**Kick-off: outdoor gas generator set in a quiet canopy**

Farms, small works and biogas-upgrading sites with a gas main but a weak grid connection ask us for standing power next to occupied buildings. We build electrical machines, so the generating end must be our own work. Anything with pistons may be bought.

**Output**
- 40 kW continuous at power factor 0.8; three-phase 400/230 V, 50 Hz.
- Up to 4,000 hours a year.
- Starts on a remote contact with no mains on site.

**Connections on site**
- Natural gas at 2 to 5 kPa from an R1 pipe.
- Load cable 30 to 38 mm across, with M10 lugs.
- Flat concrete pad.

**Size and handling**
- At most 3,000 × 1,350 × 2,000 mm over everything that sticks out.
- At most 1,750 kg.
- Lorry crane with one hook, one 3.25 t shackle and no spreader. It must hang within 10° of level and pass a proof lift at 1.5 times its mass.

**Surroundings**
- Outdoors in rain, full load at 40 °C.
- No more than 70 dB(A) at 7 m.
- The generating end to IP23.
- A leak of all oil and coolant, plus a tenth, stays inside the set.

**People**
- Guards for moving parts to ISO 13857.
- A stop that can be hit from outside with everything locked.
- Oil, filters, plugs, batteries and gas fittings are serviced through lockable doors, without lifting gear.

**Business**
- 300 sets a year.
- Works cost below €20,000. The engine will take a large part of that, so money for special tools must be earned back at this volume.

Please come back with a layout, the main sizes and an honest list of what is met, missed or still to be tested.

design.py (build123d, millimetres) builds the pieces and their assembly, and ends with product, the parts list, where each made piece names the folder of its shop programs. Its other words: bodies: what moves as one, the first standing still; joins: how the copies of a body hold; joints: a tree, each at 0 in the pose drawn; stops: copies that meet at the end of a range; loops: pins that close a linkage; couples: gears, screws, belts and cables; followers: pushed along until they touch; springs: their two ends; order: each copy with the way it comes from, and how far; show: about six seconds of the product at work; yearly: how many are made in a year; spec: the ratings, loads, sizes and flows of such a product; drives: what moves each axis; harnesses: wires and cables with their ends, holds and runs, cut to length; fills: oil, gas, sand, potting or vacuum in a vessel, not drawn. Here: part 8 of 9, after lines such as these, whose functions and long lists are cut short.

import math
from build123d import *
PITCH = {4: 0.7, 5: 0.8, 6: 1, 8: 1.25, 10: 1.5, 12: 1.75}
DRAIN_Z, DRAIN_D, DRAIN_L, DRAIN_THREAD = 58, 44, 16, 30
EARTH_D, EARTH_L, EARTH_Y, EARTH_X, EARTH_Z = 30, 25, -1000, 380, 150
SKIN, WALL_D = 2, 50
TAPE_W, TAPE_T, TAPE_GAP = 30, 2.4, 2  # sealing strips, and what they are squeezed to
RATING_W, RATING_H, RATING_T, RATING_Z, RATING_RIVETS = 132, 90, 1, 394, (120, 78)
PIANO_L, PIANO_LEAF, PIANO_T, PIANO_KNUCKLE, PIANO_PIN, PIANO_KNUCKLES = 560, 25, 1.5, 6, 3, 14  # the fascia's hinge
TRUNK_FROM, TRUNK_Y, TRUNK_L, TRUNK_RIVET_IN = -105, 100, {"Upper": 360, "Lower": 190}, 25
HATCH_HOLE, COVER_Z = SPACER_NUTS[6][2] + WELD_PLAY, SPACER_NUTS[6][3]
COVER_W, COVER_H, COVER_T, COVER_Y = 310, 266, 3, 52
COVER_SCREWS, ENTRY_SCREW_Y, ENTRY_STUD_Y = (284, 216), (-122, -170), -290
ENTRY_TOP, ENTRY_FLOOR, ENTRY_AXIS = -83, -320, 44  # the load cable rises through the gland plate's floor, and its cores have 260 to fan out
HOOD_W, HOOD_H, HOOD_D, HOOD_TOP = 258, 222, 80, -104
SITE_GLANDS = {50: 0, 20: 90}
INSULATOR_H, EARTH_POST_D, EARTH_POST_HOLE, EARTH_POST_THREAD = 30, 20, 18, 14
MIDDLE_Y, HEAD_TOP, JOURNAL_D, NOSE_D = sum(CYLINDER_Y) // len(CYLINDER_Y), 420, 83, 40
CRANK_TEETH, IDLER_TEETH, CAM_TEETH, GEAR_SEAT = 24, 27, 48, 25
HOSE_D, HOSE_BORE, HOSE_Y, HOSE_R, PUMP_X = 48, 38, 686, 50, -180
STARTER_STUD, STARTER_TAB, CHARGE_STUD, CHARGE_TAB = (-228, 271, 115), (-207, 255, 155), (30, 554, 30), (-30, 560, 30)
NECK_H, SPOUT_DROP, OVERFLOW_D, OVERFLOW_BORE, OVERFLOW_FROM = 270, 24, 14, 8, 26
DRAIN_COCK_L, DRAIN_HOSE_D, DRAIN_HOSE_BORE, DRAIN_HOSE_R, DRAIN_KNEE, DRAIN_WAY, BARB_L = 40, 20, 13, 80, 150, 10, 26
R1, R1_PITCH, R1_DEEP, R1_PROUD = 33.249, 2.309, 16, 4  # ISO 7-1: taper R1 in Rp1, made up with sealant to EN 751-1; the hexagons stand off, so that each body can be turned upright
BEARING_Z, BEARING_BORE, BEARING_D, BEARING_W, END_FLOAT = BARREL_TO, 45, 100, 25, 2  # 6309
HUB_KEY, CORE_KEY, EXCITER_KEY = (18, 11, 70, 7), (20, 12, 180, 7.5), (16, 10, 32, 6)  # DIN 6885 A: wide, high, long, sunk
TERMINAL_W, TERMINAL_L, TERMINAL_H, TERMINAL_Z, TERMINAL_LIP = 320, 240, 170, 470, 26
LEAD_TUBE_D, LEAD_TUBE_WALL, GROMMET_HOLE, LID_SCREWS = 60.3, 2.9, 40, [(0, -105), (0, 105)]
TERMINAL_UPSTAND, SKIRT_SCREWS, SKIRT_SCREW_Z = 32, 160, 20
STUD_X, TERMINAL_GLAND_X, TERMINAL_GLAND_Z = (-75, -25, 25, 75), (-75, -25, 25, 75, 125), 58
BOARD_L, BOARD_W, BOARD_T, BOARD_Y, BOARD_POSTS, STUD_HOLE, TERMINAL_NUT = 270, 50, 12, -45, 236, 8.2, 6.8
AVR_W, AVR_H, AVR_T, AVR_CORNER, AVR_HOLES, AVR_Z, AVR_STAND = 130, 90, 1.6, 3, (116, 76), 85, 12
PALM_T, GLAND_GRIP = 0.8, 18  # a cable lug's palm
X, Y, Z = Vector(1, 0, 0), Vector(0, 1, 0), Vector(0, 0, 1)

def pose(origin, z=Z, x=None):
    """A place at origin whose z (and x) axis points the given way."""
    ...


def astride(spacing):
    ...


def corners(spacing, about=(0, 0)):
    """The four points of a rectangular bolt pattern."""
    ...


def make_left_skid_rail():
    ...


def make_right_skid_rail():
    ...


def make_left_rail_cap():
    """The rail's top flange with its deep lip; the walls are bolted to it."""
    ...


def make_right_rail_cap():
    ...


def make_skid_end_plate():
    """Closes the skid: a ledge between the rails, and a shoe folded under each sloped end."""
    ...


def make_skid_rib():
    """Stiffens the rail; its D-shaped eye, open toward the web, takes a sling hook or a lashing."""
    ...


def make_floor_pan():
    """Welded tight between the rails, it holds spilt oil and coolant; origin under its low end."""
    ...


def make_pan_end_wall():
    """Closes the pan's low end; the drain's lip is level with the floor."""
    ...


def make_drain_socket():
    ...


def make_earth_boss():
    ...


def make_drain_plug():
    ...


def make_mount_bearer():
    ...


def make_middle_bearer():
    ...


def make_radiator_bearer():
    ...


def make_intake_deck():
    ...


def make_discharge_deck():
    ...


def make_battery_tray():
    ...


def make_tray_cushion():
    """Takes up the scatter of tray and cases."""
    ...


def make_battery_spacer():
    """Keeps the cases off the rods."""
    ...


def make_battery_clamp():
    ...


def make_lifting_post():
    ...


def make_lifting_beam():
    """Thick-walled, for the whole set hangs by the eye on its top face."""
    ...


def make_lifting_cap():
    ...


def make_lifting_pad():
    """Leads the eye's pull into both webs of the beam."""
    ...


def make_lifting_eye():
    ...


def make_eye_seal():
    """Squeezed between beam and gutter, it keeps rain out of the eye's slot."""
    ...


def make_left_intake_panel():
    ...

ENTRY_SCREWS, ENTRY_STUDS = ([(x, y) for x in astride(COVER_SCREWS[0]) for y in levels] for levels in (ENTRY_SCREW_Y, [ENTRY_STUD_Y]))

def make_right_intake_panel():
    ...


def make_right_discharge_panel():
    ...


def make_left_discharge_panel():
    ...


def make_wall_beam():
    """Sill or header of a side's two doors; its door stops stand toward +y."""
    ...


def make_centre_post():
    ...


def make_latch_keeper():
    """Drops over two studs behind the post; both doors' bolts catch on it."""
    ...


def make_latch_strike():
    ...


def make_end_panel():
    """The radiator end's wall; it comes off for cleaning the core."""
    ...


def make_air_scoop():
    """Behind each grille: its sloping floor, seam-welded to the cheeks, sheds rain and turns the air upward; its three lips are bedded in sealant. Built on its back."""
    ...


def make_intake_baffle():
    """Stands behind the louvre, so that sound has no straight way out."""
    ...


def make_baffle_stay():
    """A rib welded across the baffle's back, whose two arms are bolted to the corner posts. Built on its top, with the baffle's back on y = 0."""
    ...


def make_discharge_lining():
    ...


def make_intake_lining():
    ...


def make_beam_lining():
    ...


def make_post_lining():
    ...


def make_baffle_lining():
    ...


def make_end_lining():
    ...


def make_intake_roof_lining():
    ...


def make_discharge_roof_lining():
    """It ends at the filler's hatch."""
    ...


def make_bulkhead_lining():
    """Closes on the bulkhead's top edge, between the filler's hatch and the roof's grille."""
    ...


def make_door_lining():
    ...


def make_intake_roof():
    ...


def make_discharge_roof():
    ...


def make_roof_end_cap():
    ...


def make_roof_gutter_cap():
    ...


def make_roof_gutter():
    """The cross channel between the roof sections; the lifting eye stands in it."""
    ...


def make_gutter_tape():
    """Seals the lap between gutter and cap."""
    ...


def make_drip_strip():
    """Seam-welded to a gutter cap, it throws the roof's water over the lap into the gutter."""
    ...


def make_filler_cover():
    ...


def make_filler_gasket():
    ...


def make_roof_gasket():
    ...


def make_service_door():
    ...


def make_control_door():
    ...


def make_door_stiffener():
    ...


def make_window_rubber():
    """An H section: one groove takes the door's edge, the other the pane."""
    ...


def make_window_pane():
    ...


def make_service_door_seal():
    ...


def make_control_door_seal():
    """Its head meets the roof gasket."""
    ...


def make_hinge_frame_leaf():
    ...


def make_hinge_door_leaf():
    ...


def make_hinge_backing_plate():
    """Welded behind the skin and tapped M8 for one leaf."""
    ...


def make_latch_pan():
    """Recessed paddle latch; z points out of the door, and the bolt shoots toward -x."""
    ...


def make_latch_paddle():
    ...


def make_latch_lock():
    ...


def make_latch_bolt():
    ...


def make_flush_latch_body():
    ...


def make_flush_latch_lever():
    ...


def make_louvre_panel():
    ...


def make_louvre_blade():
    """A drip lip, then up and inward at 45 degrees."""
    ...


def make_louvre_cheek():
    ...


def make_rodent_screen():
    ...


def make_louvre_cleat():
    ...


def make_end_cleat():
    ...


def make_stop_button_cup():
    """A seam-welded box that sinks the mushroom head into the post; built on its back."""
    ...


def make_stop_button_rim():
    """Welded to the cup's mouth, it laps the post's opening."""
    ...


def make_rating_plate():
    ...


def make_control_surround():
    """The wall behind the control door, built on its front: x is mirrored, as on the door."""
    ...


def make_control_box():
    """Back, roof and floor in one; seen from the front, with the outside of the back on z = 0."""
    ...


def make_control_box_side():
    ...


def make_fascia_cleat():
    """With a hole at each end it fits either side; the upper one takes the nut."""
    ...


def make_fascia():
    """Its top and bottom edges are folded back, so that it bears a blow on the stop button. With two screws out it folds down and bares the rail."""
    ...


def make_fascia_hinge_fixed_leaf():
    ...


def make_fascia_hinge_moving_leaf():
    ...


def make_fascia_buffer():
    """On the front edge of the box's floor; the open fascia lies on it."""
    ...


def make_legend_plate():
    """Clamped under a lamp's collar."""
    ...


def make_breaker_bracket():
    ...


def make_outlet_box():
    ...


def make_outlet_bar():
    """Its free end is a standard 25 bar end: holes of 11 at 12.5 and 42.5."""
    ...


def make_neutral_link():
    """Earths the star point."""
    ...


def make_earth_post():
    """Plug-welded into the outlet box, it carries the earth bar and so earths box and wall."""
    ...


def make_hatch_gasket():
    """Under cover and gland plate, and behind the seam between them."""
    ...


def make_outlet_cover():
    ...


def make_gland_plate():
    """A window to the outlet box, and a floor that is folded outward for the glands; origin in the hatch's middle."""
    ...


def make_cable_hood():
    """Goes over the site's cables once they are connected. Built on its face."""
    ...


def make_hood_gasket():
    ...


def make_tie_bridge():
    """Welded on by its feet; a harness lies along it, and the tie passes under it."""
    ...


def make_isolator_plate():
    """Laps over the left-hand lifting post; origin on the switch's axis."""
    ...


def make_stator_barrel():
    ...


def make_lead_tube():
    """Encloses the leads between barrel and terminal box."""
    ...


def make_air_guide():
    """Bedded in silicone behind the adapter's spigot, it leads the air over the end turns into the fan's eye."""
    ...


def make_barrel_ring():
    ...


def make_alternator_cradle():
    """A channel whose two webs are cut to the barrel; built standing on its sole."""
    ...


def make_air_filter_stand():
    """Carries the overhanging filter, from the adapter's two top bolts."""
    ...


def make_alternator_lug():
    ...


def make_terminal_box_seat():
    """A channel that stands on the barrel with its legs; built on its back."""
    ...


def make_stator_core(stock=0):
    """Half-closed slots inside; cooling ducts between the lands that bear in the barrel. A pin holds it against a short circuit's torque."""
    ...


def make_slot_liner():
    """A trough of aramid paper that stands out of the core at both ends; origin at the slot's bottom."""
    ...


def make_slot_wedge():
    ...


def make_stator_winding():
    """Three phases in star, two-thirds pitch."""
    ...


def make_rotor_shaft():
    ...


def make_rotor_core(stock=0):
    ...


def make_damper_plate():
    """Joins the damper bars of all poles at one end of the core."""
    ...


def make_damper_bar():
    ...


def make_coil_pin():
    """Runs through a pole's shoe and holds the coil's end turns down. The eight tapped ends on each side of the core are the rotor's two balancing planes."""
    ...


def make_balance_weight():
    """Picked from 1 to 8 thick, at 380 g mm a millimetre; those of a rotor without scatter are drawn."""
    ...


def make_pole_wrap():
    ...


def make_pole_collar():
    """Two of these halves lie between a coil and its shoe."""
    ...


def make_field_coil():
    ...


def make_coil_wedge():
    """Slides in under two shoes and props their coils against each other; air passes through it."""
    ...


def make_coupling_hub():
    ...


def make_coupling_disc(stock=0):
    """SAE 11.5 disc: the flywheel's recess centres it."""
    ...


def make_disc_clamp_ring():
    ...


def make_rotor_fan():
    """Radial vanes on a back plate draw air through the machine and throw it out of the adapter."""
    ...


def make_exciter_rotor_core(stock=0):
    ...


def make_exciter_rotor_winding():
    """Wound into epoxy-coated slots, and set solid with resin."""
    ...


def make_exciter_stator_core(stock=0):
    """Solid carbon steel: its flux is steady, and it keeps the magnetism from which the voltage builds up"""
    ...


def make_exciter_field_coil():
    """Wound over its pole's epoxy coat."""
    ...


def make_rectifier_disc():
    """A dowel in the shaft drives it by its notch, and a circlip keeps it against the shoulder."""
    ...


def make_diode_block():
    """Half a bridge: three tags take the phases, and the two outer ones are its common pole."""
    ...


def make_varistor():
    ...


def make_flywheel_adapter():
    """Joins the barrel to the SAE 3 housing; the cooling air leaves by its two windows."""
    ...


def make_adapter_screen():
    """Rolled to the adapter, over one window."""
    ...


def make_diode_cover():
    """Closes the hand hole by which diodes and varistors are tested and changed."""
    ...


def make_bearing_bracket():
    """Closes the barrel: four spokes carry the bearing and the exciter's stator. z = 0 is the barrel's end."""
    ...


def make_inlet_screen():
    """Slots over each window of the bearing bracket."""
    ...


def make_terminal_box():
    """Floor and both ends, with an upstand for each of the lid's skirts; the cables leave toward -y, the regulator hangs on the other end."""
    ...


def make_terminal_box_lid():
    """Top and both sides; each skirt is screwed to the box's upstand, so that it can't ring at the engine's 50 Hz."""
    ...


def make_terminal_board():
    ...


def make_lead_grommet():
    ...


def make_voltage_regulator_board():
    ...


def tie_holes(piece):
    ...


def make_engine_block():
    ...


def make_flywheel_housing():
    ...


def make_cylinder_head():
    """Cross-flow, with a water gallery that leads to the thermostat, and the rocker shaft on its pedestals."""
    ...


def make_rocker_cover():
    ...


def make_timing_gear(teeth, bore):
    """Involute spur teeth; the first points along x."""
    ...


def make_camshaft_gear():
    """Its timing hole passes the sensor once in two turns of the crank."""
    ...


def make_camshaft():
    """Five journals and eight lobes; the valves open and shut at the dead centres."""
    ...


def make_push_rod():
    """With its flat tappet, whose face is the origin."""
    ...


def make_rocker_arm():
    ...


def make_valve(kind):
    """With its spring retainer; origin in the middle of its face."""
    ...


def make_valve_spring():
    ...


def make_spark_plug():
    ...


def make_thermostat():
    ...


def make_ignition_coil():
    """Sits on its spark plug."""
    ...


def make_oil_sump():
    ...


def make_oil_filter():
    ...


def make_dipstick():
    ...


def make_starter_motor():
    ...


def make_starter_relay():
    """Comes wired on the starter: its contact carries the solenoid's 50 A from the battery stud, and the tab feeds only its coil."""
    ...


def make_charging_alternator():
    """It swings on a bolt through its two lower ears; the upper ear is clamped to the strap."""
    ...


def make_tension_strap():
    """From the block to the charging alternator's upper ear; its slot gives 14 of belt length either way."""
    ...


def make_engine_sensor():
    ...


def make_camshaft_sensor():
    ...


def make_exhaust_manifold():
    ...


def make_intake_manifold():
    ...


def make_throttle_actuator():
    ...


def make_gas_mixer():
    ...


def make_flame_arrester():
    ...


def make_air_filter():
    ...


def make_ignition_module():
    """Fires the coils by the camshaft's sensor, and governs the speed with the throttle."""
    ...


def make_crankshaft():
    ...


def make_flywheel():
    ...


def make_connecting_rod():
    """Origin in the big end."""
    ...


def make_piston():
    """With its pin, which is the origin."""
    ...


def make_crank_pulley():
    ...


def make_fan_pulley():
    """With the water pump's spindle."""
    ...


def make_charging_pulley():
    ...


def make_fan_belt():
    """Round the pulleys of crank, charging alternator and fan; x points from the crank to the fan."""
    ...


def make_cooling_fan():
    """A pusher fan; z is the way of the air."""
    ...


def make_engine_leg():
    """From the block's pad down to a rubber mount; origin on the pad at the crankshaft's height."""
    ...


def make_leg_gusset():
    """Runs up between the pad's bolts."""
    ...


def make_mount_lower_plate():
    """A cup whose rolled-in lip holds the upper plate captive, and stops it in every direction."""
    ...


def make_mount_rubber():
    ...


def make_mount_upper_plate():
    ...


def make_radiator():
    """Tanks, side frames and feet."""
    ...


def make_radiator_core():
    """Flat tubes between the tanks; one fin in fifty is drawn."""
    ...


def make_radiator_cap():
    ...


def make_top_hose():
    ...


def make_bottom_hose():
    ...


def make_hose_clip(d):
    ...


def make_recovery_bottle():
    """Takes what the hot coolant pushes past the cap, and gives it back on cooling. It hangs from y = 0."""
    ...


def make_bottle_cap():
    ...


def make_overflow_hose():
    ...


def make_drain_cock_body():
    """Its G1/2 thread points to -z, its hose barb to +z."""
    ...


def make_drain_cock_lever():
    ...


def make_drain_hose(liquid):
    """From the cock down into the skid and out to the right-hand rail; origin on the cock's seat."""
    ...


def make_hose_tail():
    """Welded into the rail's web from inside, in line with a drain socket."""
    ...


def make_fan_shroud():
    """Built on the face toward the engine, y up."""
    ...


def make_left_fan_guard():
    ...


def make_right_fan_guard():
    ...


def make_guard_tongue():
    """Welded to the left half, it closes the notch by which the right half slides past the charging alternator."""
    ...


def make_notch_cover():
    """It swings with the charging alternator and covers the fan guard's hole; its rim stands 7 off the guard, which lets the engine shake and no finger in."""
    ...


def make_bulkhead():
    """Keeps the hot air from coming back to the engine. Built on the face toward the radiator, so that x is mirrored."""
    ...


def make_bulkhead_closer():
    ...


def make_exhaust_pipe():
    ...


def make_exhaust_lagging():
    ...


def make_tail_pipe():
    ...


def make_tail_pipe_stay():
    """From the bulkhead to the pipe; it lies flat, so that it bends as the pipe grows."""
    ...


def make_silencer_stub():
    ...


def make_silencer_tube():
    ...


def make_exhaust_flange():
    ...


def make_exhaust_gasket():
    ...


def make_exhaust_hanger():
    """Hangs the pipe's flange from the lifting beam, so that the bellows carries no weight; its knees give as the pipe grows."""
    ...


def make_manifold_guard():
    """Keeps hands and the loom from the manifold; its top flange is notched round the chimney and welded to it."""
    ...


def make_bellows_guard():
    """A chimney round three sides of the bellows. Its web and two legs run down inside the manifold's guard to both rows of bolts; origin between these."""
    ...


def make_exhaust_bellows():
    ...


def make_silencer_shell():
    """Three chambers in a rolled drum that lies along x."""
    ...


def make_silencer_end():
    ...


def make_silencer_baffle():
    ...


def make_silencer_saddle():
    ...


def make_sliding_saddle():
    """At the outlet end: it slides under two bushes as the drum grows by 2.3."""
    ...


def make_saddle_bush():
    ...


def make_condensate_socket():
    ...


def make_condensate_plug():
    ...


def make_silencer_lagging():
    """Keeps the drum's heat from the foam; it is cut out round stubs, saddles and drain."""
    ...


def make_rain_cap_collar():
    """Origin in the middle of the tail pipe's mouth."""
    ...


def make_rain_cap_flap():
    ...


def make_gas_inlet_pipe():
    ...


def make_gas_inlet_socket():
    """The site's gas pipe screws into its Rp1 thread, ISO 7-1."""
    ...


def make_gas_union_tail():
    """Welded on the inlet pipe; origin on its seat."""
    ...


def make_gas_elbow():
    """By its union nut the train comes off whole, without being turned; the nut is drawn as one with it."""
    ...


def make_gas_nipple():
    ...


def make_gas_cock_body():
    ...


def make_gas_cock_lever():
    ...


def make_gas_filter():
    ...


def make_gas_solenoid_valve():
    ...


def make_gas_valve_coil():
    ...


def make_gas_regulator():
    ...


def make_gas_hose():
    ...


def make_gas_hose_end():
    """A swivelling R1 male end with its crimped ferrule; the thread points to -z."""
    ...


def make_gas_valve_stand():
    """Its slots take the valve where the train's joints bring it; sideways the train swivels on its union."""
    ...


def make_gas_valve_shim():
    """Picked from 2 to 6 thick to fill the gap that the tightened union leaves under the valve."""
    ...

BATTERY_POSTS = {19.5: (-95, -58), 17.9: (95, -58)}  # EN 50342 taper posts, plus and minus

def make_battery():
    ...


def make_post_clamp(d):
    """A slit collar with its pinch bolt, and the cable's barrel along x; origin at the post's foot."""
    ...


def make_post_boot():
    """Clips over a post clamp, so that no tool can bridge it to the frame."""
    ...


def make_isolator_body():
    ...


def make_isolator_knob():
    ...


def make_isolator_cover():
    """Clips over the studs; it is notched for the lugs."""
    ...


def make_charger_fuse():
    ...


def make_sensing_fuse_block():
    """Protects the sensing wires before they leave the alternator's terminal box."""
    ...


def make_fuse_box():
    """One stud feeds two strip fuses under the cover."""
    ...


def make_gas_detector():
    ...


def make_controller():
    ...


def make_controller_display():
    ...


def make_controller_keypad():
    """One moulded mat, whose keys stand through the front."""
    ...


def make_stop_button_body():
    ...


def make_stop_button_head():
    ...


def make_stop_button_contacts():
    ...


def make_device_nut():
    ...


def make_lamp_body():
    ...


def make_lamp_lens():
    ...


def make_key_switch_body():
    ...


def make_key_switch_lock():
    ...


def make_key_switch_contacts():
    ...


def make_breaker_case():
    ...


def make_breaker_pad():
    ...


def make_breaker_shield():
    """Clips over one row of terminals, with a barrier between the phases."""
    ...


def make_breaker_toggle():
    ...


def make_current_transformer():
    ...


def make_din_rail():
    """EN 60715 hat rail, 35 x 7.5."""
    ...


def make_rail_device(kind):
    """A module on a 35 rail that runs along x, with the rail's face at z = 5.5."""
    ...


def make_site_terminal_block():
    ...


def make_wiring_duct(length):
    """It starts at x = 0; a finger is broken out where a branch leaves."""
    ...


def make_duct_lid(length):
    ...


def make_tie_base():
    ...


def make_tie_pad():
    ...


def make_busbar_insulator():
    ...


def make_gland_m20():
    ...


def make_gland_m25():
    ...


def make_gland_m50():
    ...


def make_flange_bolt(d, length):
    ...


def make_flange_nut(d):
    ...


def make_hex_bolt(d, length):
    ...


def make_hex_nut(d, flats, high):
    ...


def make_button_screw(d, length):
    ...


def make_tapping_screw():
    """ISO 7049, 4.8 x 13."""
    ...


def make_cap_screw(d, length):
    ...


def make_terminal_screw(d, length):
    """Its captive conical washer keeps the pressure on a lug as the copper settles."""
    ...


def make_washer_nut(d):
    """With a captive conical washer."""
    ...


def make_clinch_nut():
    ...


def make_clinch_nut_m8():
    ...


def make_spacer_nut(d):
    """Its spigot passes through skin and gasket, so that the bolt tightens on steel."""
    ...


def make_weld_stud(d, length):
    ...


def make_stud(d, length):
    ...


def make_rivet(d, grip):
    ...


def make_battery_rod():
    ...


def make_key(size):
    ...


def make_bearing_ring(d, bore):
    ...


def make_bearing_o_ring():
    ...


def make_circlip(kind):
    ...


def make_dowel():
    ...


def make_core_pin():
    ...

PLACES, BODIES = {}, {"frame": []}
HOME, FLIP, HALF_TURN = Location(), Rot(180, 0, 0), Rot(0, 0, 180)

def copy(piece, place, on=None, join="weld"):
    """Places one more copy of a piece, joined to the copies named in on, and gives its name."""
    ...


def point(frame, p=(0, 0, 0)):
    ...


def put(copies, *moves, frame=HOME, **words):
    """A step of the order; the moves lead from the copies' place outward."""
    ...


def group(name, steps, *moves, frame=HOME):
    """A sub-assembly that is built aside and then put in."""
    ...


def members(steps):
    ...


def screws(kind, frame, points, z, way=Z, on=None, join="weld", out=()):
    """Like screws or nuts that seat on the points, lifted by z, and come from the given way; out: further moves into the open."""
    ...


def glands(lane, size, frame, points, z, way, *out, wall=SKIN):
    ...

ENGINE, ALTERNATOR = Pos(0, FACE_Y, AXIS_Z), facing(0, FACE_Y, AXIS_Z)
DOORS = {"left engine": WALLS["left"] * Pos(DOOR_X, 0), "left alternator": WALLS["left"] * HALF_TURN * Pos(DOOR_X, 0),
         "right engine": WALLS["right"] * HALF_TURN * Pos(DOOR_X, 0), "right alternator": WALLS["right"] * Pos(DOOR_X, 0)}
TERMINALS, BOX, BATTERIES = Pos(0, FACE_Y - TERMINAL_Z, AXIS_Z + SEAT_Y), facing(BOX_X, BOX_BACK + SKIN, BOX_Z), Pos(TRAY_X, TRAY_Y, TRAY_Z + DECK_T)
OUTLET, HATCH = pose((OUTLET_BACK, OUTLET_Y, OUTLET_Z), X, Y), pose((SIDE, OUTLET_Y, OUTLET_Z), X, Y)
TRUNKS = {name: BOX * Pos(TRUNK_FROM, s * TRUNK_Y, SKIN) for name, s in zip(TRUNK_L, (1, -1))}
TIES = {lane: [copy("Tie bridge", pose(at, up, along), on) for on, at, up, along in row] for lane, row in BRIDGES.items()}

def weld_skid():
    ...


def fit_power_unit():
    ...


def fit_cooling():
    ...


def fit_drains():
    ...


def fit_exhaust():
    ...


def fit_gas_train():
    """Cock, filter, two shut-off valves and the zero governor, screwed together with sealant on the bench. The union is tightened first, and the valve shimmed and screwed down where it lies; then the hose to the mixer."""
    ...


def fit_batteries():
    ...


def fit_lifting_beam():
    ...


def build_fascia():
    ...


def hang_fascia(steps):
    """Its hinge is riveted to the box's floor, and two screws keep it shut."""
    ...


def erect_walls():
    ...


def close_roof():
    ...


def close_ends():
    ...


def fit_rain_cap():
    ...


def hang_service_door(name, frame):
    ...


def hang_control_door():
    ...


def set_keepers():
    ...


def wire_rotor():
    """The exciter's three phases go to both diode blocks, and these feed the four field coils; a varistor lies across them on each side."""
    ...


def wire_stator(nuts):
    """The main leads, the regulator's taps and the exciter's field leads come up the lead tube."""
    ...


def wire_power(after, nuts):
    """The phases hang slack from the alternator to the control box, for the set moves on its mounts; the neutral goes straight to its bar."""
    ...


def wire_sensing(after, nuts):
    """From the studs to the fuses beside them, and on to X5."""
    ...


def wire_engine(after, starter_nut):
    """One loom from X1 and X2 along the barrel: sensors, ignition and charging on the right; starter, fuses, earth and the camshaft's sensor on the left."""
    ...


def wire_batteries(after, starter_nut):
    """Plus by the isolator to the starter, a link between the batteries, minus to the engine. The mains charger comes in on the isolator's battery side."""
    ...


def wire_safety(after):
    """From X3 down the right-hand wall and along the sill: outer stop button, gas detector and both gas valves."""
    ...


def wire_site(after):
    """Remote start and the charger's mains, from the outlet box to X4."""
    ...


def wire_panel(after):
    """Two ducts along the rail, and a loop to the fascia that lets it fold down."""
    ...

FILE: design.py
def connect_up(after):
    """With the walls up and the roof still off, the harnesses are laid and their lugs tightened; then the boxes are closed."""
    fascia, entry = build_fascia(), HATCH * Pos(0, 0, COVER_Z)
    studs = screws("Washer nut M8", TERMINALS, [(x, BOARD_Y) for x in STUD_X], SKIN + INSULATOR_H + BOARD_T + TERMINAL_NUT + 3 * PALM_T) | {"travel": 28}
    starter = screws("Flange nut M8", ENGINE, [Vector(STARTER_STUD) + Y * 2 * PALM_T], 0, Y)
    wire_rotor()
    wire_stator(studs["put"])
    wire_sensing(after, studs["put"])
    wire_safety(after)
    wire_site(after)
    *box_nuts, fascia_nut = wire_panel(after)
    return [*wire_power(after, studs["put"]), studs, *wire_engine(after, starter["put"][0]), starter, *box_nuts,
            *[put(copy(f"{name} duct lid", start, f"{name} wiring duct-1", "snap"), -Y * 280) for name, start in TRUNKS.items()],
            *hang_fascia([*fascia, fascia_nut]),
            put(copy("Terminal box lid", TERMINALS * Pos(0, 0, TERMINAL_H + SKIN) * FLIP), Z * 200), screws("Flange bolt M6x12", TERMINALS, LID_SCREWS, TERMINAL_H + SKIN),
            *[screws("Flange bolt M6x12", TERMINALS, [(s * (TERMINAL_W / 2 + SKIN), y) for y in astride(SKIRT_SCREWS)], SKIRT_SCREW_Z, X * s) for s in (-1, 1)],
            put(copy("Hatch gasket", HATCH, "Right intake panel-1", "glue"), X * 20),
            *group("gland plate", [put(copy("Gland plate", entry)), screws("Weld stud M6x12", entry, ENTRY_STUDS, COVER_T, Z, "Gland plate-1"),
                                   put(copy("Hood gasket", entry * Pos(0, 0, COVER_T), "Gland plate-1", "glue"), X * 100),
                                   *[step for size, x in SITE_GLANDS.items() for step in glands(f"site M{size}", size, entry, [(x, ENTRY_FLOOR)], ENTRY_AXIS, -Y, wall=COVER_T)]], X * 30),
            put(copy("Cable hood", entry * pose((0, 0, COVER_T + TAPE_GAP + HOOD_D), -Z, -X)), X * 100),
            screws("Flange bolt M6x16", entry, ENTRY_SCREWS, COVER_T + TAPE_GAP + SKIN), screws("Flange nut M6", entry, ENTRY_STUDS, COVER_T + TAPE_GAP + SKIN),
            put(copy("Outlet cover", HATCH * Pos(0, COVER_Y, COVER_Z)), X * 20), screws("Flange bolt M6x12", HATCH, corners(COVER_SCREWS, (0, COVER_Y)), COVER_Z + COVER_T), *wire_batteries(after, starter["put"][0])]


ORDER = [*weld_skid(), *fit_power_unit(), *fit_gas_train(), *fit_cooling(), *fit_drains(), *fit_batteries(), *fit_lifting_beam(), *fit_exhaust(), *erect_walls()]
ORDER += [*connect_up(members(ORDER)[-1]), *close_roof(), *fit_rain_cap(),
          *[step for name, frame in DOORS.items() for step in hang_service_door(name, frame)], *hang_control_door(), *set_keepers(), *close_ends()]


def placed(piece, shape):
    return [place * shape for place in PLACES[piece]]


if __name__ == "__main__":
    assembly = Compound(children=[
        *placed("Left skid rail", make_left_skid_rail()),  # Left skid rail
        *placed("Right skid rail", make_right_skid_rail()),  # Right skid rail
        *placed("Left rail cap", make_left_rail_cap()),  # Left rail cap
        *placed("Right rail cap", make_right_rail_cap()),  # Right rail cap
        *placed("Skid end plate", make_skid_end_plate()),  # Skid end plate
        *placed("Skid rib", make_skid_rib()),  # Skid rib
        *placed("Floor pan", make_floor_pan()),  # Floor pan
        *placed("Pan end wall", make_pan_end_wall()),  # Pan end wall
        *placed("Mount bearer", make_mount_bearer()),  # Mount bearer
        *placed("Middle bearer", make_middle_bearer()),  # Middle bearer
        *placed("Radiator bearer", make_radiator_bearer()),  # Radiator bearer
        *placed("Intake deck", make_intake_deck()),  # Intake deck
        *placed("Discharge deck", make_discharge_deck()),  # Discharge deck
        *placed("Battery tray", make_battery_tray()),  # Battery tray
        *placed("Tray cushion", make_tray_cushion()),  # Tray cushion
        *placed("Battery spacer", make_battery_spacer()),  # Battery spacer
        *placed("Battery clamp", make_battery_clamp()),  # Battery clamp
        *placed("Gas inlet pipe", make_gas_inlet_pipe()),  # Gas inlet pipe
        *placed("Gas valve stand", make_gas_valve_stand()),  # Gas valve stand
        *placed("Gas valve shim", make_gas_valve_shim()),  # Gas valve shim
        *placed("Lifting post", make_lifting_post()),  # Lifting post
        *placed("Lifting beam", make_lifting_beam()),  # Lifting beam
        *placed("Lifting cap", make_lifting_cap()),  # Lifting cap
        *placed("Lifting pad", make_lifting_pad()),  # Lifting pad
        *placed("Engine leg", make_engine_leg()),  # Engine leg
        *placed("Leg gusset", make_leg_gusset()),  # Leg gusset
        *placed("Lifting eye", make_lifting_eye()),  # Lifting eye
        *placed("Drain socket", make_drain_socket()),  # Drain socket
        *placed("Earth boss", make_earth_boss()),  # Earth boss
        *placed("Drain plug", make_drain_plug()),  # Drain plug
        *placed("Left intake panel", make_left_intake_panel()),  # Left intake panel
        *placed("Right intake panel", make_right_intake_panel()),  # Right intake panel
        *placed("Left discharge panel", make_left_discharge_panel()),  # Left discharge panel
        *placed("Right discharge panel", make_right_discharge_panel()),  # Right discharge panel
        *placed("Wall beam", make_wall_beam()),  # Wall beam
        *placed("Centre post", make_centre_post()),  # Centre post

        *placed("End panel", make_end_panel()),  # End panel
        *placed("Air scoop", make_air_scoop()),  # Air scoop
        *placed("Intake baffle", make_intake_baffle()),  # Intake baffle
        *placed("Baffle stay", make_baffle_stay()),  # Baffle stay
        *placed("Intake roof", make_intake_roof()),  # Intake roof
        *placed("Discharge roof", make_discharge_roof()),  # Discharge roof
        *placed("Roof end cap", make_roof_end_cap()),  # Roof end cap
        *placed("Roof gutter cap", make_roof_gutter_cap()),  # Roof gutter cap
        *placed("Roof gutter", make_roof_gutter()),  # Roof gutter
        *placed("Gutter tape", make_gutter_tape()),  # Gutter tape
        *placed("Drip strip", make_drip_strip()),  # Drip strip
        *placed("Filler cover", make_filler_cover()),  # Filler cover
        *placed("Filler gasket", make_filler_gasket()),  # Filler gasket
        *placed("Control door", make_control_door()),  # Control door
        *placed("Louvre panel", make_louvre_panel()),  # Louvre panel
        *placed("Louvre blade", make_louvre_blade()),  # Louvre blade
        *placed("Louvre cheek", make_louvre_cheek()),  # Louvre cheek
        *placed("Louvre cleat", make_louvre_cleat()),  # Louvre cleat
        *placed("End cleat", make_end_cleat()),  # End cleat
        *placed("Rodent screen", make_rodent_screen()),  # Rodent screen
        *placed("Control surround", make_control_surround()),  # Control surround
        *placed("Control box", make_control_box()),  # Control box
        *placed("Control box side", make_control_box_side()),  # Control box side
        *placed("Fascia", make_fascia()),  # Fascia
        *placed("Fascia cleat", make_fascia_cleat()),  # Fascia cleat
        *placed("Fascia hinge fixed leaf", make_fascia_hinge_fixed_leaf()),  # Fascia hinge fixed leaf
        *placed("Fascia hinge moving leaf", make_fascia_hinge_moving_leaf()),  # Fascia hinge moving leaf
        *placed("Fascia buffer", make_fascia_buffer()),  # Fascia buffer
        *placed("Outlet box", make_outlet_box()),  # Outlet box
        *placed("Outlet cover", make_outlet_cover()),  # Outlet cover
        *placed("Gland plate", make_gland_plate()),  # Gland plate
        *placed("Cable hood", make_cable_hood()),  # Cable hood
        *placed("Hood gasket", make_hood_gasket()),  # Hood gasket
        *placed("Bulkhead", make_bulkhead()),  # Bulkhead
        *placed("Bulkhead closer", make_bulkhead_closer()),  # Bulkhead closer
        *placed("Service door", make_service_door()),  # Service door
        *placed("Door stiffener", make_door_stiffener()),  # Door stiffener
        *placed("Hinge backing plate", make_hinge_backing_plate()),  # Hinge backing plate
        *placed("Discharge lining", make_discharge_lining()),  # Discharge lining
        *placed("Intake lining", make_intake_lining()),  # Intake lining
        *placed("Beam lining", make_beam_lining()),  # Beam lining
        *placed("Post lining", make_post_lining()),  # Post lining
        *placed("Baffle lining", make_baffle_lining()),  # Baffle lining
        *placed("End lining", make_end_lining()),  # End lining
        *placed("Intake roof lining", make_intake_roof_lining()),  # Intake roof lining
        *placed("Discharge roof lining", make_discharge_roof_lining()),  # Discharge roof lining
        *placed("Bulkhead lining", make_bulkhead_lining()),  # Bulkhead lining
        *placed("Door lining", make_door_lining()),  # Door lining
        *placed("Stop button cup", make_stop_button_cup()),  # Stop button cup
        *placed("Stop button rim", make_stop_button_rim()),  # Stop button rim
        *placed("Rating plate", make_rating_plate()),  # Rating plate
        *placed("Legend plate", make_legend_plate()),  # Legend plate
        *placed("Roof gasket", make_roof_gasket()),  # Roof gasket
        *placed("Service door seal", make_service_door_seal()),  # Service door seal
        *placed("Control door seal", make_control_door_seal()),  # Control door seal
        *placed("Hatch gasket", make_hatch_gasket()),  # Hatch gasket
        *placed("Eye seal", make_eye_seal()),  # Eye seal
        *placed("Window rubber", make_window_rubber()),  # Window rubber
        *placed("Window pane", make_window_pane()),  # Window pane
        *placed("Hinge frame leaf", make_hinge_frame_leaf()),  # Hinge frame leaf
        *placed("Hinge door leaf", make_hinge_door_leaf()),  # Hinge door leaf
        *placed("Latch pan", make_latch_pan()),  # Latch pan
        *placed("Latch paddle", make_latch_paddle()),  # Latch paddle
        *placed("Latch lock", make_latch_lock()),  # Latch lock
        *placed("Latch bolt", make_latch_bolt()),  # Latch bolt
        *placed("Flush latch body", make_flush_latch_body()),  # Flush latch body
        *placed("Flush latch lever", make_flush_latch_lever()),  # Flush latch lever
        *placed("Stator barrel", make_stator_barrel()),  # Stator barrel
        *placed("Alternator cradle", make_alternator_cradle()),  # Alternator cradle
        *placed("Alternator lug", make_alternator_lug()),  # Alternator lug
        *placed("Air filter stand", make_air_filter_stand()),  # Air filter stand
        *placed("Barrel ring", make_barrel_ring()),  # Barrel ring
        *placed("Terminal box seat", make_terminal_box_seat()),  # Terminal box seat
        *placed("Lead tube", make_lead_tube()),  # Lead tube
        *placed("Lead grommet", make_lead_grommet()),  # Lead grommet
        *placed("Air guide", make_air_guide()),  # Air guide
        *placed("Terminal box", make_terminal_box()),  # Terminal box
        *placed("Terminal box lid", make_terminal_box_lid()),  # Terminal box lid
        *placed("Adapter screen", make_adapter_screen()),  # Adapter screen
        *placed("Diode cover", make_diode_cover()),  # Diode cover
        *placed("Inlet screen", make_inlet_screen()),  # Inlet screen
        *placed("Stator core", make_stator_core()),  # Stator core
        *placed("Rotor core", make_rotor_core()),  # Rotor core
        *placed("Exciter stator core", make_exciter_stator_core()),  # Exciter stator core
        *placed("Exciter rotor core", make_exciter_rotor_core()),  # Exciter rotor core
        *placed("Stator winding", make_stator_winding()),  # Stator winding
        *placed("Slot liner", make_slot_liner()),  # Slot liner
        *placed("Slot wedge", make_slot_wedge()),  # Slot wedge
        *placed("Damper plate", make_damper_plate()),  # Damper plate
        *placed("Damper bar", make_damper_bar()),  # Damper bar
        *placed("Coil pin", make_coil_pin()),  # Coil pin
        *placed("Balance weight", make_balance_weight()),  # Balance weight
        *placed("Pole wrap", make_pole_wrap()),  # Pole wrap
        *placed("Pole collar", make_pole_collar()),  # Pole collar
        *placed("Coil wedge", make_coil_wedge()),  # Coil wedge
        *placed("Field coil", make_field_coil()),  # Field coil
        *placed("Exciter rotor winding", make_exciter_rotor_winding()),  # Exciter rotor winding
        *placed("Exciter field coil", make_exciter_field_coil()),  # Exciter field coil
        *placed("Rotor shaft", make_rotor_shaft()),  # Rotor shaft
        *placed("Disc clamp ring", make_disc_clamp_ring()),  # Disc clamp ring
        *placed("Coupling hub", make_coupling_hub()),  # Coupling hub
        *placed("Coupling disc", make_coupling_disc()),  # Coupling disc
        *placed("Rotor fan", make_rotor_fan()),  # Rotor fan
        *placed("Flywheel adapter", make_flywheel_adapter()),  # Flywheel adapter
        *placed("Bearing bracket", make_bearing_bracket()),  # Bearing bracket
        *placed("Terminal board", make_terminal_board()),  # Terminal board
        *placed("Rectifier disc", make_rectifier_disc()),  # Rectifier disc
        *placed("Voltage regulator board", make_voltage_regulator_board()),  # Voltage regulator board
        *placed("Forward diode block", make_diode_block()),  # Forward diode block
        *placed("Reverse diode block", make_diode_block()),  # Reverse diode block
        *placed("Varistor", make_varistor()),  # Varistor
        *placed("Bearing inner ring", make_bearing_ring(62.6, BEARING_BORE)),  # Bearing inner ring
        *placed("Bearing outer ring", make_bearing_ring(BEARING_D, 63.2)),  # Bearing outer ring
        *placed("Bearing O-ring", make_bearing_o_ring()),  # Bearing O-ring
        *placed("Circlip", make_circlip("Circlip")),  # Circlip
        *placed("Rectifier circlip", make_circlip("Rectifier circlip")),  # Rectifier circlip
        *placed("Dowel", make_dowel()),  # Dowel
        *placed("Core pin", make_core_pin()),  # Core pin
        *placed("Key 18x11", make_key(HUB_KEY)),  # Key 18x11
        *placed("Key 20x12", make_key(CORE_KEY)),  # Key 20x12
        *placed("Key 16x10", make_key(EXCITER_KEY)),  # Key 16x10
        *placed("Terminal stud M8x40", make_hex_bolt(8, 40)),  # Terminal stud M8x40
        *placed("Terminal nut M8", make_hex_nut(8, 13, TERMINAL_NUT)),  # Terminal nut M8
        *placed("Washer nut M8", make_washer_nut(8)),  # Washer nut M8
        *placed("Washer nut M10", make_washer_nut(10)),  # Washer nut M10
        *placed("Terminal screw M6x12", make_terminal_screw(6, 12)),  # Terminal screw M6x12
        *placed("Terminal screw M8x16", make_terminal_screw(8, 16)),  # Terminal screw M8x16
        *placed("Board spacer", make_hex_nut(4, 7, AVR_STAND)),  # Board spacer
        *placed("Engine block", make_engine_block()),  # Engine block
        *placed("Flywheel housing", make_flywheel_housing()),  # Flywheel housing
        *placed("Flywheel", make_flywheel()),  # Flywheel
        *placed("Fan pulley", make_fan_pulley()),  # Fan pulley
        *placed("Flame arrester", make_flame_arrester()),  # Flame arrester
        *placed("Cylinder head", make_cylinder_head()),  # Cylinder head
        *placed("Rocker cover", make_rocker_cover()),  # Rocker cover
        *placed("Oil sump", make_oil_sump()),  # Oil sump
        *placed("Oil filter", make_oil_filter()),  # Oil filter
        *placed("Dipstick", make_dipstick()),  # Dipstick
        *placed("Starter motor", make_starter_motor()),  # Starter motor
        *placed("Starter relay", make_starter_relay()),  # Starter relay
        *placed("Charging alternator", make_charging_alternator()),  # Charging alternator
        *placed("Tension strap", make_tension_strap()),  # Tension strap
        *placed("Exhaust manifold", make_exhaust_manifold()),  # Exhaust manifold
        *placed("Intake manifold", make_intake_manifold()),  # Intake manifold
        *placed("Throttle actuator", make_throttle_actuator()),  # Throttle actuator
        *placed("Gas mixer", make_gas_mixer()),  # Gas mixer
        *placed("Air filter", make_air_filter()),  # Air filter
        *placed("Ignition module", make_ignition_module()),  # Ignition module
        *placed("Ignition coil", make_ignition_coil()),  # Ignition coil
        *placed("Engine sensor", make_engine_sensor()),  # Engine sensor
        *placed("Camshaft sensor", make_camshaft_sensor()),  # Camshaft sensor
        *placed("Crankshaft", make_crankshaft()),  # Crankshaft
        *placed("Connecting rod", make_connecting_rod()),  # Connecting rod
        *placed("Piston", make_piston()),  # Piston
        *placed("Crankshaft gear", make_timing_gear(CRANK_TEETH, NOSE_D)),  # Crankshaft gear
        *placed("Idler gear", make_timing_gear(IDLER_TEETH, GEAR_SEAT)),  # Idler gear
        *placed("Camshaft gear", make_camshaft_gear()),  # Camshaft gear
        *placed("Camshaft", make_camshaft()),  # Camshaft
        *placed("Push rod", make_push_rod()),  # Push rod
        *placed("Rocker arm", make_rocker_arm()),  # Rocker arm
        *placed("Inlet valve", make_valve("Inlet")),  # Inlet valve
        *placed("Exhaust valve", make_valve("Exhaust")),  # Exhaust valve
        *placed("Valve spring", make_valve_spring()),  # Valve spring
        *placed("Spark plug", make_spark_plug()),  # Spark plug
        *placed("Thermostat", make_thermostat()),  # Thermostat
        *placed("Crank pulley", make_crank_pulley()),  # Crank pulley
        *placed("Charging pulley", make_charging_pulley()),  # Charging pulley
        *placed("Fan belt", make_fan_belt()),  # Fan belt
        *placed("Cooling fan", make_cooling_fan()),  # Cooling fan
        *placed("Mount lower plate", make_mount_lower_plate()),  # Mount lower plate
        *placed("Mount rubber", make_mount_rubber()),  # Mount rubber
        *placed("Mount upper plate", make_mount_upper_plate()),  # Mount upper plate
        *placed("Fan shroud", make_fan_shroud()),  # Fan shroud
        *placed("Left fan guard", make_left_fan_guard()),  # Left fan guard
        *placed("Right fan guard", make_right_fan_guard()),  # Right fan guard
        *placed("Guard tongue", make_guard_tongue()),  # Guard tongue
        *placed("Notch cover", make_notch_cover()),  # Notch cover
        *placed("Radiator", make_radiator()),  # Radiator
        *placed("Radiator core", make_radiator_core()),  # Radiator core
        *placed("Radiator cap", make_radiator_cap()),  # Radiator cap
        *placed("Top hose", make_top_hose()),  # Top hose
        *placed("Bottom hose", make_bottom_hose()),  # Bottom hose
        *placed("Hose clip", make_hose_clip(HOSE_D)),  # Hose clip
        *placed("Recovery bottle", make_recovery_bottle()),  # Recovery bottle
        *placed("Bottle cap", make_bottle_cap()),  # Bottle cap
        *placed("Overflow hose", make_overflow_hose()),  # Overflow hose
        *placed("Overflow clip", make_hose_clip(OVERFLOW_D)),  # Overflow clip
        *placed("Drain cock body", make_drain_cock_body()),  # Drain cock body
        *placed("Drain cock lever", make_drain_cock_lever()),  # Drain cock lever
        *placed("Oil drain hose", make_drain_hose("Oil")),  # Oil drain hose
        *placed("Coolant drain hose", make_drain_hose("Coolant")),  # Coolant drain hose
        *placed("Drain hose clip", make_hose_clip(DRAIN_HOSE_D)),  # Drain hose clip
        *placed("Hose tail", make_hose_tail()),  # Hose tail
        *placed("Exhaust pipe", make_exhaust_pipe()),  # Exhaust pipe
        *placed("Tail pipe", make_tail_pipe()),  # Tail pipe
        *placed("Tail pipe stay", make_tail_pipe_stay()),  # Tail pipe stay
        *placed("Exhaust hanger", make_exhaust_hanger()),  # Exhaust hanger
        *placed("Manifold guard", make_manifold_guard()),  # Manifold guard
        *placed("Bellows guard", make_bellows_guard()),  # Bellows guard
        *placed("Exhaust flange", make_exhaust_flange()),  # Exhaust flange
        *placed("Silencer shell", make_silencer_shell()),  # Silencer shell
        *placed("Silencer end", make_silencer_end()),  # Silencer end
        *placed("Silencer baffle", make_silencer_baffle()),  # Silencer baffle
        *placed("Silencer tube", make_silencer_tube()),  # Silencer tube
        *placed("Silencer stub", make_silencer_stub()),  # Silencer stub
        *placed("Silencer saddle", make_silencer_saddle()),  # Silencer saddle
        *placed("Sliding saddle", make_sliding_saddle()),  # Sliding saddle
        *placed("Saddle bush", make_saddle_bush()),  # Saddle bush
        *placed("Condensate socket", make_condensate_socket()),  # Condensate socket
        *placed("Condensate plug", make_condensate_plug()),  # Condensate plug
        *placed("Silencer lagging", make_silencer_lagging()),  # Silencer lagging
        *placed("Exhaust gasket", make_exhaust_gasket()),  # Exhaust gasket
        *placed("Exhaust bellows", make_exhaust_bellows()),  # Exhaust bellows
        *placed("Exhaust lagging", make_exhaust_lagging()),  # Exhaust lagging
        *placed("Rain cap collar", make_rain_cap_collar()),  # Rain cap collar
        *placed("Rain cap flap", make_rain_cap_flap()),  # Rain cap flap
        *placed("Gas inlet socket", make_gas_inlet_socket()),  # Gas inlet socket
        *placed("Gas union tail", make_gas_union_tail()),  # Gas union tail
        *placed("Gas elbow", make_gas_elbow()),  # Gas elbow
        *placed("Gas nipple", make_gas_nipple()),  # Gas nipple
        *placed("Gas cock body", make_gas_cock_body()),  # Gas cock body
        *placed("Gas cock lever", make_gas_cock_lever()),  # Gas cock lever
        *placed("Gas filter", make_gas_filter()),  # Gas filter
        *placed("Gas solenoid valve", make_gas_solenoid_valve()),  # Gas solenoid valve
        *placed("Gas valve coil", make_gas_valve_coil()),  # Gas valve coil
        *placed("Gas regulator", make_gas_regulator()),  # Gas regulator
        *placed("Gas hose", make_gas_hose()),  # Gas hose
        *placed("Gas hose end", make_gas_hose_end()),  # Gas hose end
        *placed("Breaker bracket", make_breaker_bracket()),  # Breaker bracket
        *placed("Latch keeper", make_latch_keeper()),  # Latch keeper
        *placed("Latch strike", make_latch_strike()),  # Latch strike
        *placed("Outlet bar", make_outlet_bar()),  # Outlet bar
        *placed("Battery", make_battery()),  # Battery
        *placed("Battery rod", make_battery_rod()),  # Battery rod
        *placed("Plus post clamp", make_post_clamp(max(BATTERY_POSTS))),  # Plus post clamp
        *placed("Minus post clamp", make_post_clamp(min(BATTERY_POSTS))),  # Minus post clamp
        *placed("Plus post boot", make_post_boot()),  # Plus post boot
        *placed("Minus post boot", make_post_boot()),  # Minus post boot
        *placed("Isolator plate", make_isolator_plate()),  # Isolator plate
        *placed("Isolator body", make_isolator_body()),  # Isolator body
        *placed("Isolator knob", make_isolator_knob()),  # Isolator knob
        *placed("Isolator cover", make_isolator_cover()),  # Isolator cover
        *placed("Charger fuse", make_charger_fuse()),  # Charger fuse
        *placed("Sensing fuse block", make_sensing_fuse_block()),  # Sensing fuse block
        *placed("Controller", make_controller()),  # Controller
        *placed("Controller display", make_controller_display()),  # Controller display
        *placed("Controller keypad", make_controller_keypad()),  # Controller keypad
        *placed("Stop button body", make_stop_button_body()),  # Stop button body
        *placed("Stop button head", make_stop_button_head()),  # Stop button head
        *placed("Stop button contacts", make_stop_button_contacts()),  # Stop button contacts
        *placed("Lamp body", make_lamp_body()),  # Lamp body
        *placed("Red lens", make_lamp_lens()),  # Red lens
        *placed("Green lens", make_lamp_lens()),  # Green lens
        *placed("Key switch body", make_key_switch_body()),  # Key switch body
        *placed("Key switch lock", make_key_switch_lock()),  # Key switch lock
        *placed("Key switch contacts", make_key_switch_contacts()),  # Key switch contacts
        *placed("Device nut", make_device_nut()),  # Device nut
        *placed("Breaker case", make_breaker_case()),  # Breaker case
        *placed("Breaker toggle", make_breaker_toggle()),  # Breaker toggle
        *placed("Breaker pad", make_breaker_pad()),  # Breaker pad
        *placed("Breaker shield", make_breaker_shield()),  # Breaker shield
        *placed("Current transformer", make_current_transformer()),  # Current transformer
        *placed("DIN rail", make_din_rail()),  # DIN rail
        *placed("Miniature breaker", make_rail_device("Miniature breaker")),  # Miniature breaker
        *placed("Engine breaker", make_rail_device("Engine breaker")),  # Engine breaker
        *placed("Control relay", make_rail_device("Control relay")),  # Control relay
        *placed("Battery charger", make_rail_device("Battery charger")),  # Battery charger
        *placed("Terminal strip", make_rail_device("Terminal strip")),  # Terminal strip
        *placed("Mains strip", make_rail_device("Mains strip")),  # Mains strip
        *placed("Sensing strip", make_rail_device("Sensing strip")),  # Sensing strip
        *placed("Supply strip", make_rail_device("Supply strip")),  # Supply strip
        *placed("Rail end stop", make_rail_device("Rail end stop")),  # Rail end stop
        *placed("Upper wiring duct", make_wiring_duct(TRUNK_L["Upper"])),  # Upper wiring duct
        *placed("Lower wiring duct", make_wiring_duct(TRUNK_L["Lower"])),  # Lower wiring duct
        *placed("Upper duct lid", make_duct_lid(TRUNK_L["Upper"])),  # Upper duct lid
        *placed("Lower duct lid", make_duct_lid(TRUNK_L["Lower"])),  # Lower duct lid
        *placed("Site terminal block", make_site_terminal_block()),  # Site terminal block
        *placed("Earth post", make_earth_post()),  # Earth post
        *placed("Neutral link", make_neutral_link()),  # Neutral link
        *placed("Tie bridge", make_tie_bridge()),  # Tie bridge
        *placed("Tie base", make_tie_base()),  # Tie base
        *placed("Tie pad", make_tie_pad()),  # Tie pad
        *placed("Gas detector", make_gas_detector()),  # Gas detector
        *placed("Fuse box", make_fuse_box()),  # Fuse box
        *placed("Busbar insulator", make_busbar_insulator()),  # Busbar insulator
        *placed("Gland M20", make_gland_m20()),  # Gland M20
        *placed("Gland M25", make_gland_m25()),  # Gland M25
        *placed("Gland M50", make_gland_m50()),  # Gland M50
        *placed("Gland nut M20", make_hex_nut(20, 26, 6)),  # Gland nut M20
        *placed("Gland nut M25", make_hex_nut(25, 32, 6.5)),  # Gland nut M25
        *placed("Gland nut M50", make_hex_nut(50, 60, 9.5)),  # Gland nut M50
        *placed("Flange bolt M6x12", make_flange_bolt(6, 12)),  # Flange bolt M6x12
        *placed("Flange bolt M6x16", make_flange_bolt(6, 16)),  # Flange bolt M6x16
        *placed("Flange bolt M6x20", make_flange_bolt(6, 20)),  # Flange bolt M6x20
        *placed("Flange bolt M8x16", make_flange_bolt(8, 16)),  # Flange bolt M8x16
        *placed("Flange bolt M8x20", make_flange_bolt(8, 20)),  # Flange bolt M8x20
        *placed("Flange bolt M8x30", make_flange_bolt(8, 30)),  # Flange bolt M8x30
        *placed("Flange bolt M10x20", make_flange_bolt(10, 20)),  # Flange bolt M10x20
        *placed("Flange bolt M10x30", make_flange_bolt(10, 30)),  # Flange bolt M10x30
        *placed("Flange bolt M12x16", make_flange_bolt(12, 16)),  # Flange bolt M12x16
        *placed("Flange bolt M12x20", make_flange_bolt(12, 20)),  # Flange bolt M12x20
        *placed("Flange bolt M12x30", make_flange_bolt(12, 30)),  # Flange bolt M12x30
        *placed("Flange bolt M12x50", make_flange_bolt(12, 50)),  # Flange bolt M12x50
        *placed("Flange nut M4", make_flange_nut(4)),  # Flange nut M4
        *placed("Flange nut M5", make_flange_nut(5)),  # Flange nut M5
        *placed("Flange nut M6", make_flange_nut(6)),  # Flange nut M6
        *placed("Flange nut M8", make_flange_nut(8)),  # Flange nut M8
        *placed("Flange nut M12", make_flange_nut(12)),  # Flange nut M12
        *placed("Exhaust nut M8", make_flange_nut(8)),  # Exhaust nut M8
        *placed("Hex bolt M10x20", make_hex_bolt(10, 20)),  # Hex bolt M10x20
        *placed("Hex bolt M10x30", make_hex_bolt(10, 30)),  # Hex bolt M10x30
        *placed("Button screw M4x6", make_button_screw(4, 6)),  # Button screw M4x6
        *placed("Button screw M4x12", make_button_screw(4, 12)),  # Button screw M4x12
        *placed("Button screw M5x12", make_button_screw(5, 12)),  # Button screw M5x12
        *placed("Button screw M6x16", make_button_screw(6, 16)),  # Button screw M6x16
        *placed("Button screw M8x16", make_button_screw(8, 16)),  # Button screw M8x16
        *placed("Tapping screw 4.8x13", make_tapping_screw()),  # Tapping screw 4.8x13
        *placed("Cap screw M5x16", make_cap_screw(5, 16)),  # Cap screw M5x16
        *placed("Cap screw M5x70", make_cap_screw(5, 70)),  # Cap screw M5x70
        *placed("Cap screw M6x55", make_cap_screw(6, 55)),  # Cap screw M6x55
        *placed("Cap screw M10x20", make_cap_screw(10, 20)),  # Cap screw M10x20
        *placed("Weld nut M8", make_hex_nut(8, 14, 6.5)),  # Weld nut M8
        *placed("Weld nut M10", make_hex_nut(10, 17, 8)),  # Weld nut M10
        *placed("Spacer nut M6", make_spacer_nut(6)),  # Spacer nut M6
        *placed("Spacer nut M8", make_spacer_nut(8)),  # Spacer nut M8
        *placed("Clinch nut M6", make_clinch_nut()),  # Clinch nut M6
        *placed("Clinch nut M8", make_clinch_nut_m8()),  # Clinch nut M8
        *placed("Clinch stud M6x12", make_stud(6, 12)),  # Clinch stud M6x12
        *placed("Weld stud M6x12", make_weld_stud(6, 12)),  # Weld stud M6x12
        *placed("Rivet", make_rivet(3, SKIN + RATING_T)),  # Rivet
        *placed("Panel rivet", make_rivet(4, SKIN + PIANO_T)),  # Panel rivet
    ])


# ======== What each piece is

GREEN, WHITE, BLACK, ENGINE_GREY, SILVER = "#3f9a48 paint", "#dadce4 paint", "#141414 paint", "#3d4a52 paint", "#8d9092 paint"
SHEET, PLATE, CORE_STEEL = "steel DC01", "mild steel S235", "electrical steel M400-50A"
GAS_ENGINE = "gas engine, 4 cylinders, 5.1 litres, naturally aspirated, 50 kW at 1500 rpm, SAE 3 / 11.5, with mixer, governor, ignition, 24 V starter and charging alternator"


def thread(d, start, way, male=False, pitch=None):
    start = Vector(start)
    return {"male": male, "d": d, "pitch": pitch or PITCH[d], "from": point(HOME, start), "to": point(HOME, start + way)}


def tapped(d, points, way, pitch=None):
    return [thread(d, p, way, pitch=pitch) for p in points]


def made(material, finish, *names, **words):
    return {name: {"folder": name.lower().replace(" ", "_"), "material": material, "finish": finish, **words} for name in names}


def bought(what, material, finish, grams, threads=None, **words):
    return {"bought": what, "material": material, "finish": finish, "grams": grams, **({"threads": threads} if threads else {}), **words}


def gas_threads(length):
    return [thread(R1, (s * length / 2, 0, 0), X * -s * R1_DEEP, pitch=R1_PITCH) for s in (-1, 1)]


def tie_threads(piece):
    return [thread(6, at, way) for at, way in tie_holes(piece)]


def device_thread(length):
    return [thread(22, (0, 0, 0), -Z * length, True, 1.5)]


BOLT_GRAMS = {(6, 12): 7, (6, 16): 8, (6, 20): 9, (8, 16): 15, (8, 20): 17, (10, 20): 28, (10, 30): 33, (12, 16): 39, (12, 20): 42, (12, 30): 50, (12, 50): 65}
HINGE, LATCH, FLUSH_LATCH = "surface hinge 100 x 90 x 3, six holes", "recessed paddle latch 140 x 108, keyed, with sprung slam bolt", "flush lever latch 120 x 34, keyed"
PIANO_HINGE = "continuous steel hinge 50 x 1.5, pin 3, 560 long"
MOUNT, RADIATOR = "captive cup mount for engines, 89 x 50, 250 kg, M12 stud 37 mm and tapped hole", "engine radiator 620 x 700, 45 kW"
GAS_COCK, GAS_VALVE = "ball valve Rp1, female, lever, DN 25, for gas", "gas solenoid valve Rp1, normally closed, EN 161 class A, 24 V DC 16 W, with suppressor diode"
GAS_HOSE, RAIN_CAP = "gas hose DN 25, NBR, with swivel ends R1", "exhaust rain cap 60, counterweighted"
STOP_BUTTON, LAMP = "emergency stop button 22 mm, 40 mm head, twist release, 2 NC", "signal lamp 22 mm, LED, 24 V AC/DC, screw terminals"
KEY_SWITCH, BREAKER = "key switch for a 22 mm hole, off and on, 1 NO, 24 V 10 A", "moulded-case breaker 3-pole 80 A 25 kA, frame 125 A, shunt trip 24 V, with terminal shields"
CONTROLLER, BATTERY_SWITCH = "generator set controller with display, 24 V 5 W", "battery isolator switch 24 V 250 A, two studs M10, with rear cover"
DRAIN_COCK, GAS_UNION = "drain ball valve G1/2 male, with 13 mm hose barb", "union elbow DN 25, cone seat, with weld end and male end R1"

PIECES = {
    # Skid and lifting frame
    **made(PLATE, BLACK, "Left skid rail", "Right skid rail", "Left rail cap", "Right rail cap", "Skid end plate", "Skid rib", "Floor pan", "Pan end wall", "Mount bearer", "Middle bearer", "Radiator bearer", "Intake deck",
           "Discharge deck", "Battery tray", "Battery clamp", "Gas inlet pipe", "Gas valve stand", "Lifting post", "Lifting beam", "Lifting cap", "Engine leg", "Leg gusset", "Air filter stand"),
    **made("structural steel S355", BLACK, "Lifting eye", "Lifting pad"),
    **made(PLATE, BLACK, "Drain socket", threads=tapped(DRAIN_THREAD, [(0, 0, DRAIN_L)], -Z * DRAIN_L, 1.5)),
    **made(PLATE, BLACK, "Earth boss", threads=tapped(10, [(0, 0, EARTH_L)], -Z * EARTH_L)),
    "Drain plug": bought("screw plug DIN910 M30x1.5, steel, hexagon head 24, with captive NBR sealing ring", PLATE, "blackened steel", 150, [thread(DRAIN_THREAD, (0, 0, 0), -Z * 14, True, 1.5)]),
